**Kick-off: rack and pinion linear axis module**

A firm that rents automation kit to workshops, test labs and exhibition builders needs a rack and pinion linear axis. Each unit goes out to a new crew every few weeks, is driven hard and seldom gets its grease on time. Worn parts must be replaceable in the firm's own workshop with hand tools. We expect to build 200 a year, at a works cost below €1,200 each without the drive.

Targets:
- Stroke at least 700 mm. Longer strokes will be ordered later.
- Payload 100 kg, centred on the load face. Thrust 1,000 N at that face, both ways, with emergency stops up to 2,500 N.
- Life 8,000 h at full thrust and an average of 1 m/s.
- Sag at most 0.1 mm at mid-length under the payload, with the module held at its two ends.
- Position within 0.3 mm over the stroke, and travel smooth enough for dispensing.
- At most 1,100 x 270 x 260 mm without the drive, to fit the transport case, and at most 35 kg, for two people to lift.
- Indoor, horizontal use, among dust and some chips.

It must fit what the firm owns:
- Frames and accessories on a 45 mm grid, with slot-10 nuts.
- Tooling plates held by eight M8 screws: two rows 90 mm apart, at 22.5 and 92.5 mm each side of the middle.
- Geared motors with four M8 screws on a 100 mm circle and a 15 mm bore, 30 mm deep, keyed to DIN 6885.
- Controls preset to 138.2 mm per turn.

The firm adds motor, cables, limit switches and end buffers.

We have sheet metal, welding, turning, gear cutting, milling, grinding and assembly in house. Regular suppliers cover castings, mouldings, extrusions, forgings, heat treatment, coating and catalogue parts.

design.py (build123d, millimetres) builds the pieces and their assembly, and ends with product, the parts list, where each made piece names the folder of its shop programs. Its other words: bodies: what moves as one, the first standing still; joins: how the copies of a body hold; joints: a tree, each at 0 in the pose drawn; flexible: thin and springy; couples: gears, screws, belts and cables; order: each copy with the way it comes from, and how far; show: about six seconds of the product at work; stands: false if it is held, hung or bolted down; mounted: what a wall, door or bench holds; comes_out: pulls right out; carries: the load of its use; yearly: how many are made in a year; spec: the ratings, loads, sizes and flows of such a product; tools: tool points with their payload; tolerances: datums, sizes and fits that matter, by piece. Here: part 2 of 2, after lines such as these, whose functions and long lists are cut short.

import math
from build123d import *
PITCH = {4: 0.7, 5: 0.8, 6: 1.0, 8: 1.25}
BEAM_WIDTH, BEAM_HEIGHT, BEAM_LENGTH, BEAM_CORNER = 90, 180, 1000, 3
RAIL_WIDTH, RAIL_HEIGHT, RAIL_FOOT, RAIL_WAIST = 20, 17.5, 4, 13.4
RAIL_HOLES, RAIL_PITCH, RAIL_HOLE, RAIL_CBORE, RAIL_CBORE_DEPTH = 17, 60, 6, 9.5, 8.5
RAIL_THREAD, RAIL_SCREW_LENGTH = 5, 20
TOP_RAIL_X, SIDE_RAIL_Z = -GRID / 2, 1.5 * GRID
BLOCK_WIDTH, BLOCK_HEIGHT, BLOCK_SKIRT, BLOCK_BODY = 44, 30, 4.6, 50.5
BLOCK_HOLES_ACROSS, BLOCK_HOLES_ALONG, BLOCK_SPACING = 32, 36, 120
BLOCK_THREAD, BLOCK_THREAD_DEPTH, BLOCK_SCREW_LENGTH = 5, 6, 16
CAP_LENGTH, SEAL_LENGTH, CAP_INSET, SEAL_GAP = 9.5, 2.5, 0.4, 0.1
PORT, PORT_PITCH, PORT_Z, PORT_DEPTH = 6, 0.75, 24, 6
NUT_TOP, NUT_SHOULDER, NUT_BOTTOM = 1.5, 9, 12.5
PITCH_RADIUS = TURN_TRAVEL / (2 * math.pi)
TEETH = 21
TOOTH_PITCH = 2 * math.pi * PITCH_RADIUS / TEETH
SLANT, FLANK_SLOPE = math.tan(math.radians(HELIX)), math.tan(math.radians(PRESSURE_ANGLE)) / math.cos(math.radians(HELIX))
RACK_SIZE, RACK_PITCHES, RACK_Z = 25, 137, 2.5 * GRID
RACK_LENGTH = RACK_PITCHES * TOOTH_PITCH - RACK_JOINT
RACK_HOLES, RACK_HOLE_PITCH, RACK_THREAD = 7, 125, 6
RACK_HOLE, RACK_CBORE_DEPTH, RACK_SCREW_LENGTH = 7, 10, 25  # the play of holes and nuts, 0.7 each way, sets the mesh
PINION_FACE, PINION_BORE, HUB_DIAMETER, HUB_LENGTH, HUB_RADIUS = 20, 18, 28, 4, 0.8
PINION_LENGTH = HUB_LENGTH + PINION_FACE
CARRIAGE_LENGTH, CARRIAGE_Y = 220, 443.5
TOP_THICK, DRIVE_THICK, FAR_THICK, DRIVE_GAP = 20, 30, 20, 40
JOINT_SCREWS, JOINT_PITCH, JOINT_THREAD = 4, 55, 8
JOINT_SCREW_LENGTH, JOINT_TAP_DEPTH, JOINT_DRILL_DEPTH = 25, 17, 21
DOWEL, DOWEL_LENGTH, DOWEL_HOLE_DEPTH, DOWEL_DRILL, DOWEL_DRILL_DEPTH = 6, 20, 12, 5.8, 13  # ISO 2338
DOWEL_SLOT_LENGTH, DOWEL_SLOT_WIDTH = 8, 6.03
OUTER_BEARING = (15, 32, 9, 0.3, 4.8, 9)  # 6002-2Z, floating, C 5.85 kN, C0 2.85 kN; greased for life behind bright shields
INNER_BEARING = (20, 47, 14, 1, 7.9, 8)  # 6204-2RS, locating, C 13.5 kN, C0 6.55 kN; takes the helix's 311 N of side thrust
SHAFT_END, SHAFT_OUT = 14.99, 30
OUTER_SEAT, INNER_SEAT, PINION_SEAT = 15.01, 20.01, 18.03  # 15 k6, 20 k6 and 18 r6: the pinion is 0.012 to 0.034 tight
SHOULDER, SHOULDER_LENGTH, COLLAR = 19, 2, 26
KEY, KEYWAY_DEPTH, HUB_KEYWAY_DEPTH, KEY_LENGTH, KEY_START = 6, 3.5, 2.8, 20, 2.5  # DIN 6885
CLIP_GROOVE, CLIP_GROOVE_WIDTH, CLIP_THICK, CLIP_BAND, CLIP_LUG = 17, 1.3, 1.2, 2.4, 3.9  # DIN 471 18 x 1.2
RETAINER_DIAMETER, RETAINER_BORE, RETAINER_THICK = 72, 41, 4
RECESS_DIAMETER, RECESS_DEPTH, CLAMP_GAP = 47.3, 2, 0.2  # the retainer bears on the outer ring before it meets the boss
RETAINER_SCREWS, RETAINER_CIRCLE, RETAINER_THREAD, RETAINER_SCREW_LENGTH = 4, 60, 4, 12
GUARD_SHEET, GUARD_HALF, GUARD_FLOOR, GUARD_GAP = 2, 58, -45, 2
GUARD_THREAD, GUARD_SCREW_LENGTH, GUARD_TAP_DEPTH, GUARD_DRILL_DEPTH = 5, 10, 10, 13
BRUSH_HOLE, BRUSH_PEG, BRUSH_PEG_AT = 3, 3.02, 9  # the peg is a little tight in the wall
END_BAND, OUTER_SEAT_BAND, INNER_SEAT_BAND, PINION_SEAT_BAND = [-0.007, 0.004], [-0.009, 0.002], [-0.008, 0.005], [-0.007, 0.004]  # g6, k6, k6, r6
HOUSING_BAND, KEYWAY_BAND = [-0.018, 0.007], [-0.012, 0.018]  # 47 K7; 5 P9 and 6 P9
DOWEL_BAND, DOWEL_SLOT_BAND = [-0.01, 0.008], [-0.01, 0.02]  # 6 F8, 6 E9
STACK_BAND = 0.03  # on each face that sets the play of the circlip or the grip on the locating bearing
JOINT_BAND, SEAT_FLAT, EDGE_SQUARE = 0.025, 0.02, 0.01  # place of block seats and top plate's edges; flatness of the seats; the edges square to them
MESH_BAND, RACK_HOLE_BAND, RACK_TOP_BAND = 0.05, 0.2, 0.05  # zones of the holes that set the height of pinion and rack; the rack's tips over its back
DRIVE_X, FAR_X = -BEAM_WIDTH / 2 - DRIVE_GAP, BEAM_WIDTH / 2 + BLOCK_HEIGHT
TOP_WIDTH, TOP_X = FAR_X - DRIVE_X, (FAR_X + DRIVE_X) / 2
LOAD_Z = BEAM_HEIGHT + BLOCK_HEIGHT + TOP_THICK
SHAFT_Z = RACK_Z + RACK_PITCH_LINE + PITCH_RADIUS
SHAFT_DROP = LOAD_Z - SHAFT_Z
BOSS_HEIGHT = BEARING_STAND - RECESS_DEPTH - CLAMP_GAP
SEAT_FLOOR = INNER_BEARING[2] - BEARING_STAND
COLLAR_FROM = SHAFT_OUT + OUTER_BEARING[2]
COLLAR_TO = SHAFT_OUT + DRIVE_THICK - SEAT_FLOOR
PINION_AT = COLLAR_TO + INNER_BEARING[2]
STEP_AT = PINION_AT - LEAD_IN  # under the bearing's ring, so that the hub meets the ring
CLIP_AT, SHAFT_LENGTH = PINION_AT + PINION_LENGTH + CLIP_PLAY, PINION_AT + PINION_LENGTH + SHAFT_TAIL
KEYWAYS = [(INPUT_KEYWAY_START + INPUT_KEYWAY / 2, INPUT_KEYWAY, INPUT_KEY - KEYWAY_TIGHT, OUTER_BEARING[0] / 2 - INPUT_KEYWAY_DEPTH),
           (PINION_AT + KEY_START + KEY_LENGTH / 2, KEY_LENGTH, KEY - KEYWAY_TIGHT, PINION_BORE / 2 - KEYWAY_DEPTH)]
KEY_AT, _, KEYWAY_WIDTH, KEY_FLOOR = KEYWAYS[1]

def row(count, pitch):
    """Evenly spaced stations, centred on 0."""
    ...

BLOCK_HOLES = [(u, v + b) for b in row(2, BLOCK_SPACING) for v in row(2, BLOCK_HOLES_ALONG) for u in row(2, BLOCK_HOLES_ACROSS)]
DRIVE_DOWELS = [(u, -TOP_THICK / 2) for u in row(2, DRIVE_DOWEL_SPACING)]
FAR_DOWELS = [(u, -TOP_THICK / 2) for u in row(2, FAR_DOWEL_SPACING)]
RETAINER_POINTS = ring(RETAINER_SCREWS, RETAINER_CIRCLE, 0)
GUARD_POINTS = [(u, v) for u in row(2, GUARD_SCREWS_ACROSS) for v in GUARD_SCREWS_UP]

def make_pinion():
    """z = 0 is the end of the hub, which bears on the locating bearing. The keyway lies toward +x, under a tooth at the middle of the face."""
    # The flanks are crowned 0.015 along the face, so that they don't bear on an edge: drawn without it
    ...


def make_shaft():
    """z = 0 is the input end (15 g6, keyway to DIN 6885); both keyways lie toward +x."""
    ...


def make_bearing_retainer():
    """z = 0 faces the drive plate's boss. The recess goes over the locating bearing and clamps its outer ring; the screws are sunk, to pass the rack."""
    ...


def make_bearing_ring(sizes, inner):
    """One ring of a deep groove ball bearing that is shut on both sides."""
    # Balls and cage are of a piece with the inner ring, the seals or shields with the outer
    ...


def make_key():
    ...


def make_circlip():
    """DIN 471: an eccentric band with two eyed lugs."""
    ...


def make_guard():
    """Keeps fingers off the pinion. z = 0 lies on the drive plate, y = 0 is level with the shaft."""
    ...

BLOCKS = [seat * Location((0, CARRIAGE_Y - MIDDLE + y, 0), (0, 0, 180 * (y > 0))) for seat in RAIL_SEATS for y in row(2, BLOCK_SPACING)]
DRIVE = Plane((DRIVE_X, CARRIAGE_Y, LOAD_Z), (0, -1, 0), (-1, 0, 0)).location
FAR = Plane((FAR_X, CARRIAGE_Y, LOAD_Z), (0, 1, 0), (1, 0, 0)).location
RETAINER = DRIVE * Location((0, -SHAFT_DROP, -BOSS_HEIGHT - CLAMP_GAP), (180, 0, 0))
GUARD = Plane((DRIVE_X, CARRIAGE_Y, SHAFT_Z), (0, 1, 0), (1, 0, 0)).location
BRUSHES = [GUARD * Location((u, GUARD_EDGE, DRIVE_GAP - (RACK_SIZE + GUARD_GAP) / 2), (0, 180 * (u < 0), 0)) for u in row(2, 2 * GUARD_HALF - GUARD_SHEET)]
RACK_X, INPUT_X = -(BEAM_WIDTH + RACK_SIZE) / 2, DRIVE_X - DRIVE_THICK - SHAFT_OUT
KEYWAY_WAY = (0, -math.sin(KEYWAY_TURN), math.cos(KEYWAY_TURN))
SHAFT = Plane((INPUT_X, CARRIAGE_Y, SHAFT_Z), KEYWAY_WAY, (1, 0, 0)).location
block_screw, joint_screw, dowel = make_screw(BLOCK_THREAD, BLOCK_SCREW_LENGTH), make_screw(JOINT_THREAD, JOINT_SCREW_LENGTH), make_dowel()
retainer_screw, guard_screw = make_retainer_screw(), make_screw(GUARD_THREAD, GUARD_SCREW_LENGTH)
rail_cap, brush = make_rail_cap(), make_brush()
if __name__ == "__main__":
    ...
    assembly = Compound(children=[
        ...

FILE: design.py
        *[side * Location((u, v, -DOWEL_LENGTH / 2)) * dowel for side, dowels in ((DRIVE, DRIVE_DOWELS), (FAR, FAR_DOWELS)) for u, v in dowels],  # Dowel
        RETAINER * make_bearing_retainer(),  # Bearing retainer-1
        *[RETAINER * Location((u, v, RETAINER_THICK)) * retainer_screw for u, v in RETAINER_POINTS],  # Retainer screw, thread lock
        SHAFT * make_shaft(),  # Shaft-1
        SHAFT * Location((0, 0, SHAFT_OUT)) * make_bearing_ring(OUTER_BEARING, inner=False),  # Floating bearing outer ring-1
        SHAFT * Location((0, 0, SHAFT_OUT)) * make_bearing_ring(OUTER_BEARING, inner=True),  # Floating bearing inner ring-1
        SHAFT * Location((0, 0, COLLAR_TO)) * make_bearing_ring(INNER_BEARING, inner=False),  # Locating bearing outer ring-1
        SHAFT * Location((0, 0, COLLAR_TO)) * make_bearing_ring(INNER_BEARING, inner=True),  # Locating bearing inner ring-1
        SHAFT * Location((KEY_FLOOR, 0, KEY_AT)) * make_key(),  # Key-1
        SHAFT * Location((0, 0, PINION_AT)) * make_pinion(),  # Pinion-1
        SHAFT * Location((0, 0, CLIP_AT), (0, 0, 180)) * make_circlip(),  # Circlip-1
        GUARD * make_guard(),  # Guard-1
        *[GUARD * Location((u, v, GUARD_SHEET)) * guard_screw for u, v in GUARD_POINTS],  # Guard screw
        *[place * brush for place in BRUSHES],  # Brush
    ])


def copies(name, count, after=0):
    return [f"{name}-{after + k + 1}" for k in range(count)]


def tapped_hole(thread, start, end):
    return {"male": False, "d": thread, "pitch": PITCH[thread], "from": list(start), "to": list(end)}


def slot_nut(thread, grams):
    return {"bought": f"T-slot nut M{thread} with spring ball, sliding block for slot 10", "material": "steel", "finish": "zinc steel", "grams": grams,
            "threads": [tapped_hole(thread, (0, 0, -NUT_TOP), (0, 0, -NUT_BOTTOM))]}


def of_block(material, finish, grams):
    return {"bought": "linear guide block HGH20CA, size 20, C 17.75 kN", "material": material, "finish": finish, "grams": grams}


def of_bearing(number, sizes, grams):
    """Normal clearance, most of which the seats take up."""
    return {"bought": "ball bearing {}, {} x {} x {}".format(number, *sizes), "material": "bearing steel 100Cr6", "finish": "chrome", "grams": grams}


def side_datums(dowels):
    """Inner face, round dowel hole, and the slot's upper flank."""
    return [[0, -TOP_THICK / 2, 0], [*dowels[0], DOWEL], [dowels[1][0], dowels[1][1] + DOWEL_SLOT_WIDTH / 2, DOWEL]]


def dowel_fits(dowels):
    return [{"at": [*dowels[0], DOWEL], "size": DOWEL_BAND}, {"at": side_datums(dowels)[2], "size": DOWEL_SLOT_BAND}]


PORT_THREAD = {"male": True, "d": PORT, "pitch": PORT_PITCH, "from": [0, 0, 0], "to": [0, 0, -PORT_DEPTH]}
BLOCK_PARTS = {"Guide block": 1, "End cap": 2, "End seal": 2, "Ball circuit": 4, "Ball retainer": 1, "Bottom seal": 2, "End cap screw": 4, "Grease nipple": 1, "Port plug": 1}
BLOCK_UNITS = [[copy for name, count in BLOCK_PARTS.items() for copy in copies(name, count, k * count)] for k in range(len(BLOCKS))]
FLOATING = ["Floating bearing outer ring-1", "Floating bearing inner ring-1"]
LOCATING = ["Locating bearing outer ring-1", "Locating bearing inner ring-1"]
RETAINER_SCREW = "Retainer screw, thread lock"
PER_RAIL = len(BLOCK_HOLES)

# The stroke ends with the carriage flush with the beam; the machine that the module goes into brings motor, cables, switches and buffers
TRAVEL = [CARRIAGE_LENGTH / 2 - CARRIAGE_Y, BEAM_LENGTH - CARRIAGE_LENGTH / 2 - CARRIAGE_Y]
MM_PER_DEGREE = TEETH * TOOTH_PITCH / 360
PAYLOAD_KG, THRUST = 100, 1000
TOOTH_FORCE = THRUST * Vector(SLANT, 1, FLANK_SLOPE)
UP, DRIVE_SIDE, FAR_SIDE, NEAR_END, FAR_END = [0, 0, 1], [-1, 0, 0], [1, 0, 0], [0, -1, 0], [0, 1, 0]

product = {
    "name": "Rack and pinion linear axis, bridge module 90 x 180",
    "yearly": 200,
    "pieces": {
        "Beam": {"folder": "beam", "material": "aluminium 6063-T6", "finish": "aluminium"},
        "Rack": {"folder": "rack", "material": "alloy steel 42CrMo4", "finish": "bright steel"},  # tempered as sold, 30 HRC: no quench bows it
        "Top plate": {"folder": "top_plate", "material": "aluminium 6061-T6", "finish": "black anodised"},
        "Drive plate": {"folder": "drive_plate", "material": "aluminium 6061-T6", "finish": "black anodised"},
        "Far plate": {"folder": "far_plate", "material": "aluminium 6061-T6", "finish": "black anodised"},
        "Bearing retainer": {"folder": "bearing_retainer", "material": "aluminium 6061-T6", "finish": "black anodised"},
        "Guard": {"folder": "guard", "material": "steel DC01", "finish": "zinc steel"},
        "Shaft": {"folder": "shaft", "material": "alloy steel 42CrMo4", "finish": "blackened steel"},
        "Pinion": {"folder": "pinion", "material": "steel C45", "finish": "blackened steel"},
        "Rail": {"bought": "profile rail HGR20, size 20, 1000 long", "material": "hardened steel", "finish": "polished steel", "grams": 2210},
        "Rail cap": {"bought": "hole cap for profile rail HGR20", "material": "acetal (POM)", "finish": "black plastic", "grams": 0.3},
        "Guide block": {**of_block("hardened steel", "steel", 225), "threads": [
            tapped_hole(BLOCK_THREAD, (u, v, BLOCK_HEIGHT), (u, v, BLOCK_HEIGHT - BLOCK_THREAD_DEPTH)) for u in row(2, BLOCK_HOLES_ACROSS) for v in row(2, BLOCK_HOLES_ALONG)]},
        "End cap": {**of_block("acetal (POM)", "#0a7a45 plastic", 9), "threads": [
            {**PORT_THREAD, "male": False, "from": [0, -CAP_LENGTH, PORT_Z], "to": [0, PORT_DEPTH - CAP_LENGTH, PORT_Z]}]},
        "End seal": of_block("rubber NBR", "#f01418 plastic", 5),
        "Ball circuit": of_block("bearing steel 100Cr6", "chrome", 8),
        "Ball retainer": of_block("acetal (POM)", "black plastic", 1),
        "Bottom seal": of_block("rubber NBR", "#f01418 plastic", 1),
        "End cap screw": of_block("steel", "blackened steel", 1),
        "Grease nipple": {**of_block("steel", "chrome", 6), "threads": [PORT_THREAD]},
        "Port plug": {**of_block("steel", "blackened steel", 1), "threads": [PORT_THREAD]},
        "Floating bearing outer ring": of_bearing("6002-2Z", OUTER_BEARING, 15),
        "Floating bearing inner ring": of_bearing("6002-2Z", OUTER_BEARING, 15),
        "Locating bearing outer ring": of_bearing("6204-2RS", INNER_BEARING, 54),
        "Locating bearing inner ring": of_bearing("6204-2RS", INNER_BEARING, 52),
        "Rail slot nut": slot_nut(RAIL_THREAD, 22),
        "Rack slot nut": slot_nut(RACK_THREAD, 21),
        "Rail screw": {"bought": f"ISO4762 M{RAIL_THREAD}x{RAIL_SCREW_LENGTH}"},
        "Rack screw": {"bought": f"ISO4762 M{RACK_THREAD}x{RACK_SCREW_LENGTH}"},
        "Block screw": {"bought": f"ISO4762 M{BLOCK_THREAD}x{BLOCK_SCREW_LENGTH}", "finish": "blackened steel"},
        RETAINER_SCREW: {"bought": f"ISO10642 M{RETAINER_THREAD}x{RETAINER_SCREW_LENGTH}", "finish": "blackened steel"},
        "Plate screw": {"bought": f"ISO4762 M{JOINT_THREAD}x{JOINT_SCREW_LENGTH}", "finish": "blackened steel"},
        "Guard screw": {"bought": f"ISO4762 M{GUARD_THREAD}x{GUARD_SCREW_LENGTH}", "finish": "blackened steel"},
        "Brush": {"bought": f"brush strip, nylon bristles in a holder with a {BRUSH_HOLE} mm press-in peg, {RACK_SIZE - GUARD_GAP} long", "material": "acetal (POM)", "finish": "black plastic", "grams": 1.3},
        "Dowel": {"bought": f"ISO2338 {DOWEL}x{DOWEL_LENGTH}"},
        "Key": {"bought": f"parallel key DIN 6885 A {KEY} x {KEY} x {KEY_LENGTH}", "material": "steel C45", "finish": "steel", "grams": 5},
        "Circlip": {"bought": f"circlip DIN 471 {PINION_BORE} x {CLIP_THICK}", "material": "spring steel", "finish": "blackened steel", "grams": 1.1, "flexible": True},
    },
    "bodies": {
        "beam": ["Beam-1", "Rack-1", "Rail-1", "Rail-2", *copies("Rail cap", 2 * RAIL_HOLES)],
        "carriage": ["Top plate-1", "Drive plate-1", "Far plate-1", "Bearing retainer-1", FLOATING[0], LOCATING[0], *[copy for unit in BLOCK_UNITS for copy in unit],
                     *copies("Block screw", 2 * PER_RAIL), *copies("Plate screw", 2 * JOINT_SCREWS), *copies(RETAINER_SCREW, RETAINER_SCREWS), *copies("Dowel", 4),
                     "Guard-1", *copies("Guard screw", len(GUARD_POINTS)), *copies("Brush", len(BRUSHES))],
        "pinion": ["Shaft-1", "Pinion-1", "Key-1", "Circlip-1", FLOATING[1], LOCATING[1]],
    },
    "joins": [
        *[[pin, "Top plate-1", "press"] for pin in copies("Dowel", 4)],
        [FLOATING[1], "Shaft-1", "press"],
        [LOCATING[1], "Shaft-1", "press"],
        ["Key-1", "Shaft-1", "press"],
        ["Pinion-1", "Key-1", "press"],
        ["Pinion-1", "Shaft-1", "press"],
        ["Circlip-1", "Shaft-1", "snap"],
        *[[cap, f"Rail-{k + 1}", "press"] for k in range(2) for cap in copies("Rail cap", RAIL_HOLES, k * RAIL_HOLES)],
        *[[strip, "Guard-1", "press"] for strip in copies("Brush", 2)],
    ],
    "joints": [
        # The range is the useful stroke: no stop ends it, and beyond it the pinion leaves the rack and the blocks their rails
        {"name": "travel", "type": "slide", "on": "beam", "moves": "carriage", "at": [TOP_RAIL_X, CARRIAGE_Y, BEAM_HEIGHT + RAIL_HEIGHT], "axis": FAR_END, "range": TRAVEL, "comes_out": True},
        {"name": "input", "type": "hinge", "on": "carriage", "moves": "pinion", "at": [DRIVE_X - DRIVE_THICK / 2, CARRIAGE_Y, SHAFT_Z], "axis": DRIVE_SIDE},
    ],
    "couples": [{"follows": "travel", "drive": "input", "ratio": MM_PER_DEGREE, "between": ["Rack-1", "Pinion-1"]}],
    "tools": [{"on": "Top plate-1", "at": [TOP_X, CARRIAGE_Y, LOAD_Z], "payload_kg": PAYLOAD_KG}],
    "order": [
        # Each rail and the rack is set and tightened at its own step, while all its screws lie open; a rod pushes each nut to its station, where it stays
        {"put": ["Beam-1"]},
        {"put": copies("Rail slot nut", RAIL_HOLES), "from": NEAR_END, "travel": BEAM_LENGTH},
        {"put": ["Rail-1"], "from": UP, "travel": 30},  # the datum: against a straightedge that is gauged from the beam's far face
        {"put": copies("Rail screw", RAIL_HOLES), "from": UP, "travel": 35},
        {"put": copies("Rail cap", RAIL_HOLES), "from": UP, "travel": 20},
        *[{"put": unit, "from": way, "travel": 560} for unit, way in zip(BLOCK_UNITS[:2], (NEAR_END, FAR_END))],
        {"put": copies("Rail slot nut", RAIL_HOLES, RAIL_HOLES), "from": NEAR_END, "travel": BEAM_LENGTH},
        {"put": ["Rail-2"], "from": FAR_SIDE, "travel": 30},  # parallel within 0.03, by a dial gauge on a top block
        {"put": copies("Rail screw", RAIL_HOLES, RAIL_HOLES), "from": FAR_SIDE, "travel": 35},
        {"put": copies("Rail cap", RAIL_HOLES, RAIL_HOLES), "from": FAR_SIDE, "travel": 20},
        *[{"put": unit, "from": way, "travel": 560} for unit, way in zip(BLOCK_UNITS[2:], (NEAR_END, FAR_END))],
        {"group": "spindle", "steps": [
            {"put": ["Shaft-1"]},
            {"put": LOCATING, "from": FAR_SIDE, "travel": 55},
        ]},
        {"group": "drive", "steps": [
            {"put": ["Drive plate-1"]},
            {"put": ["@spindle"], "from": FAR_SIDE, "travel": 80},  # pressed by the outer ring
            {"put": ["Bearing retainer-1"], "from": FAR_SIDE, "travel": 45},
            {"put": copies(RETAINER_SCREW, RETAINER_SCREWS), "from": FAR_SIDE, "travel": 50},
            {"put": FLOATING, "from": DRIVE_SIDE, "travel": 45},  # pressed by both rings, with the shaft's tail on the anvil
            {"put": ["Key-1"], "from": list(KEYWAY_WAY), "travel": 40},
            {"put": ["Pinion-1"], "from": FAR_SIDE, "travel": 40},  # warm, with the shaft's input end on the anvil
            {"put": ["Circlip-1"], "from": FAR_SIDE, "travel": 10},
            {"put": ["Guard-1"], "from": FAR_SIDE, "travel": 50},
            {"put": copies("Guard screw", len(GUARD_POINTS)), "from": FAR_SIDE, "travel": 50},
            *[{"put": [strip], "from": way, "travel": 20} for strip, way in zip(copies("Brush", 2), (NEAR_END, FAR_END))],
        ]},
        {"group": "table", "steps": [
            {"put": ["Top plate-1"]},
            {"put": copies("Dowel", 2), "from": DRIVE_SIDE, "travel": 20},
            {"put": copies("Dowel", 2, 2), "from": FAR_SIDE, "travel": 20},
            {"put": ["@drive"], "from": DRIVE_SIDE, "travel": 60},
            {"put": copies("Plate screw", JOINT_SCREWS), "from": DRIVE_SIDE, "travel": 50},
        ]},
        {"put": copies("Rack slot nut", RACK_HOLES), "from": NEAR_END, "travel": BEAM_LENGTH},
        # The same gauge, over a pin in the teeth at each screw, sets the rack within 0.03 of the height that the table's pinion asks for
        {"put": ["Rack-1"], "from": DRIVE_SIDE, "travel": 30},
        {"put": copies("Rack screw", RACK_HOLES), "from": DRIVE_SIDE, "travel": 40},
        {"put": ["@table"], "from": UP, "travel": 130},  # the pinion sinks into mesh
        {"put": copies("Block screw", PER_RAIL), "from": UP, "travel": 30},  # snug, until the side blocks have squared the carriage and with it the pinion
        {"put": ["Far plate-1"], "from": FAR_SIDE, "travel": 30},
        {"put": copies("Plate screw", JOINT_SCREWS, JOINT_SCREWS), "from": FAR_SIDE, "travel": 40},
        {"put": copies("Block screw", PER_RAIL, PER_RAIL), "from": FAR_SIDE, "travel": 30},
    ],
    "show": [
        {"move": {"input": TRAVEL[1] / MM_PER_DEGREE}, "seconds": 1.6},
        {"move": {"input": TRAVEL[0] / MM_PER_DEGREE}, "seconds": 2.4},
        {"move": {"input": -360}, "seconds": 1},
        {"move": {"input": 0}, "seconds": 1},
    ],
    "carries": [{"on": ["Top plate-1"], "newtons": 10 * PAYLOAD_KG}],
    "stands": False,
    "mounted": ["Beam-1"],
    "tolerances": {
        "Top plate": {"general": "ISO 2768-mK", "datums": [[TOP_RAIL_X - TOP_X, 0, -TOP_THICK], [TOP_WIDTH / 2, 0, -TOP_THICK / 2], [0, CARRIAGE_LENGTH / 2, -TOP_THICK / 2]], "features": [
            {"at": [TOP_RAIL_X - TOP_X, BLOCK_SPACING / 2, -TOP_THICK], "place": JOINT_BAND, "flatness": SEAT_FLAT, "ra": 1.6},  # one face seats both blocks
            *[{"at": [x, 0, -TOP_THICK / 2], "place": JOINT_BAND, "square": EDGE_SQUARE, "ra": 1.6} for x in row(2, TOP_WIDTH)],
            *[{"at": [side * (TOP_WIDTH - DOWEL) / 2, u, v], "size": "H7", "position": MESH_BAND} for side, dowels in ((-1, DRIVE_DOWELS), (1, FAR_DOWELS)) for u, v in dowels]]},
        "Far plate": {"general": "ISO 2768-mK", "datums": side_datums(FAR_DOWELS), "features": [
            {"at": [BLOCK_SPACING / 2, SIDE_RAIL_Z - LOAD_Z, 0], "place": JOINT_BAND, "flatness": SEAT_FLAT, "ra": 1.6},
            *dowel_fits(FAR_DOWELS)]},
        "Drive plate": {"general": "ISO 2768-mK", "datums": side_datums(DRIVE_DOWELS), "features": [
            {"at": [0, -SHAFT_DROP, (SEAT_FLOOR - BOSS_HEIGHT) / 2], "size": HOUSING_BAND, "position": MESH_BAND, "ra": 0.8},
            {"at": [0, -SHAFT_DROP, DRIVE_THICK - OUTER_BEARING[2] / 2], "size": "JS7", "position": MESH_BAND, "ra": 0.8},
            {"at": [(INNER_BEARING[1] + RETAINER_BORE) / 4, -SHAFT_DROP, SEAT_FLOOR], "place": STACK_BAND},
            {"at": [(RETAINER_CIRCLE + RETAINER_DIAMETER) / 4, -SHAFT_DROP, -BOSS_HEIGHT], "place": STACK_BAND},
            *dowel_fits(DRIVE_DOWELS)]},
        "Bearing retainer": {"general": "ISO 2768-mK", "datums": [[(RETAINER_CIRCLE + RETAINER_DIAMETER) / 4, 0, 0], [RECESS_DIAMETER / 2, 0, RECESS_DEPTH / 2]], "features": [
            {"at": [RECESS_DIAMETER / 2, 0, RECESS_DEPTH / 2], "size": "H9"},
            {"at": [(RETAINER_BORE + RECESS_DIAMETER) / 4, 0, RECESS_DEPTH], "place": STACK_BAND}]},
        "Shaft": {"general": "ISO 2768-mK", "datums": [[0, (INNER_SEAT + COLLAR) / 4, COLLAR_TO], [0, INNER_SEAT / 2, (COLLAR_TO + STEP_AT) / 2]], "features": [
            {"at": [0, OUTER_SEAT / 2, (SHAFT_OUT + COLLAR_FROM) / 2], "size": OUTER_SEAT_BAND, "ra": 0.4},
            {"at": [0, SHAFT_END / 2, SHAFT_OUT / 2], "size": END_BAND, "ra": 0.8},
            {"at": [0, INNER_SEAT / 2, (COLLAR_TO + STEP_AT) / 2], "size": INNER_SEAT_BAND, "ra": 0.4},
            {"at": [0, PINION_SEAT / 2, KEY_AT], "size": PINION_SEAT_BAND, "ra": 0.8},
            *[{"at": [floor + 1, width / 2, middle], "size": KEYWAY_BAND, "ra": 1.6} for middle, _, width, floor in KEYWAYS],
            {"at": [0, (CLIP_GROOVE + PINION_SEAT) / 4, CLIP_AT + CLIP_GROOVE_WIDTH], "place": STACK_BAND}]},
        "Pinion": {"general": "ISO 2768-mK", "datums": [[-(PINION_BORE + HUB_DIAMETER) / 4, 0, 0], [-PINION_BORE / 2, 0, PINION_LENGTH / 2]], "features": [
            {"at": [-PINION_BORE / 2, 0, PINION_LENGTH / 2], "size": "H6", "ra": 0.8},
            {"at": [(PINION_BORE + HUB_KEYWAY_DEPTH) / 2, KEYWAY_WIDTH / 2, PINION_LENGTH / 2], "size": KEYWAY_BAND, "ra": 1.6},
            {"at": [-(PINION_BORE + HUB_DIAMETER) / 4, 0, PINION_LENGTH], "place": STACK_BAND}]},
        # Teeth to quality 9: 0.1 of summed pitch error over the length, the pitch line within 0.03 of parallel to the back
        "Rack": {"general": "ISO 2768-mK", "datums": [[RACK_SIZE / 2, RACK_HOLE_PITCH / 2, 0], [0, 0, -RACK_SIZE / 2], [0, -RACK_LENGTH / 2, 0]], "features": [
            {"at": [0, 0, RACK_SIZE / 2], "place": RACK_TOP_BAND},
            *[{"at": [RACK_SIZE / 4, y, 0], "size": "H12", "position": RACK_HOLE_BAND} for y in row(RACK_HOLES, RACK_HOLE_PITCH)]]},
    },
    "spec": {
        "size": [BEAM_LENGTH, FAR_X + FAR_THICK - INPUT_X, LOAD_Z],
        "grams": 30200,
        "mates": [["Drive plate-1", "PCD 100"]],
        "loads": [{"joint": "input", "newton_metres": THRUST * PITCH_RADIUS / 1000}, {"on": "Rack-1", "newtons": THRUST, "way": FAR_END},
                  {"on": "Pinion-1", "newtons": TOOTH_FORCE.length, "way": list(TOOTH_FORCE.normalized())}],
    },
}
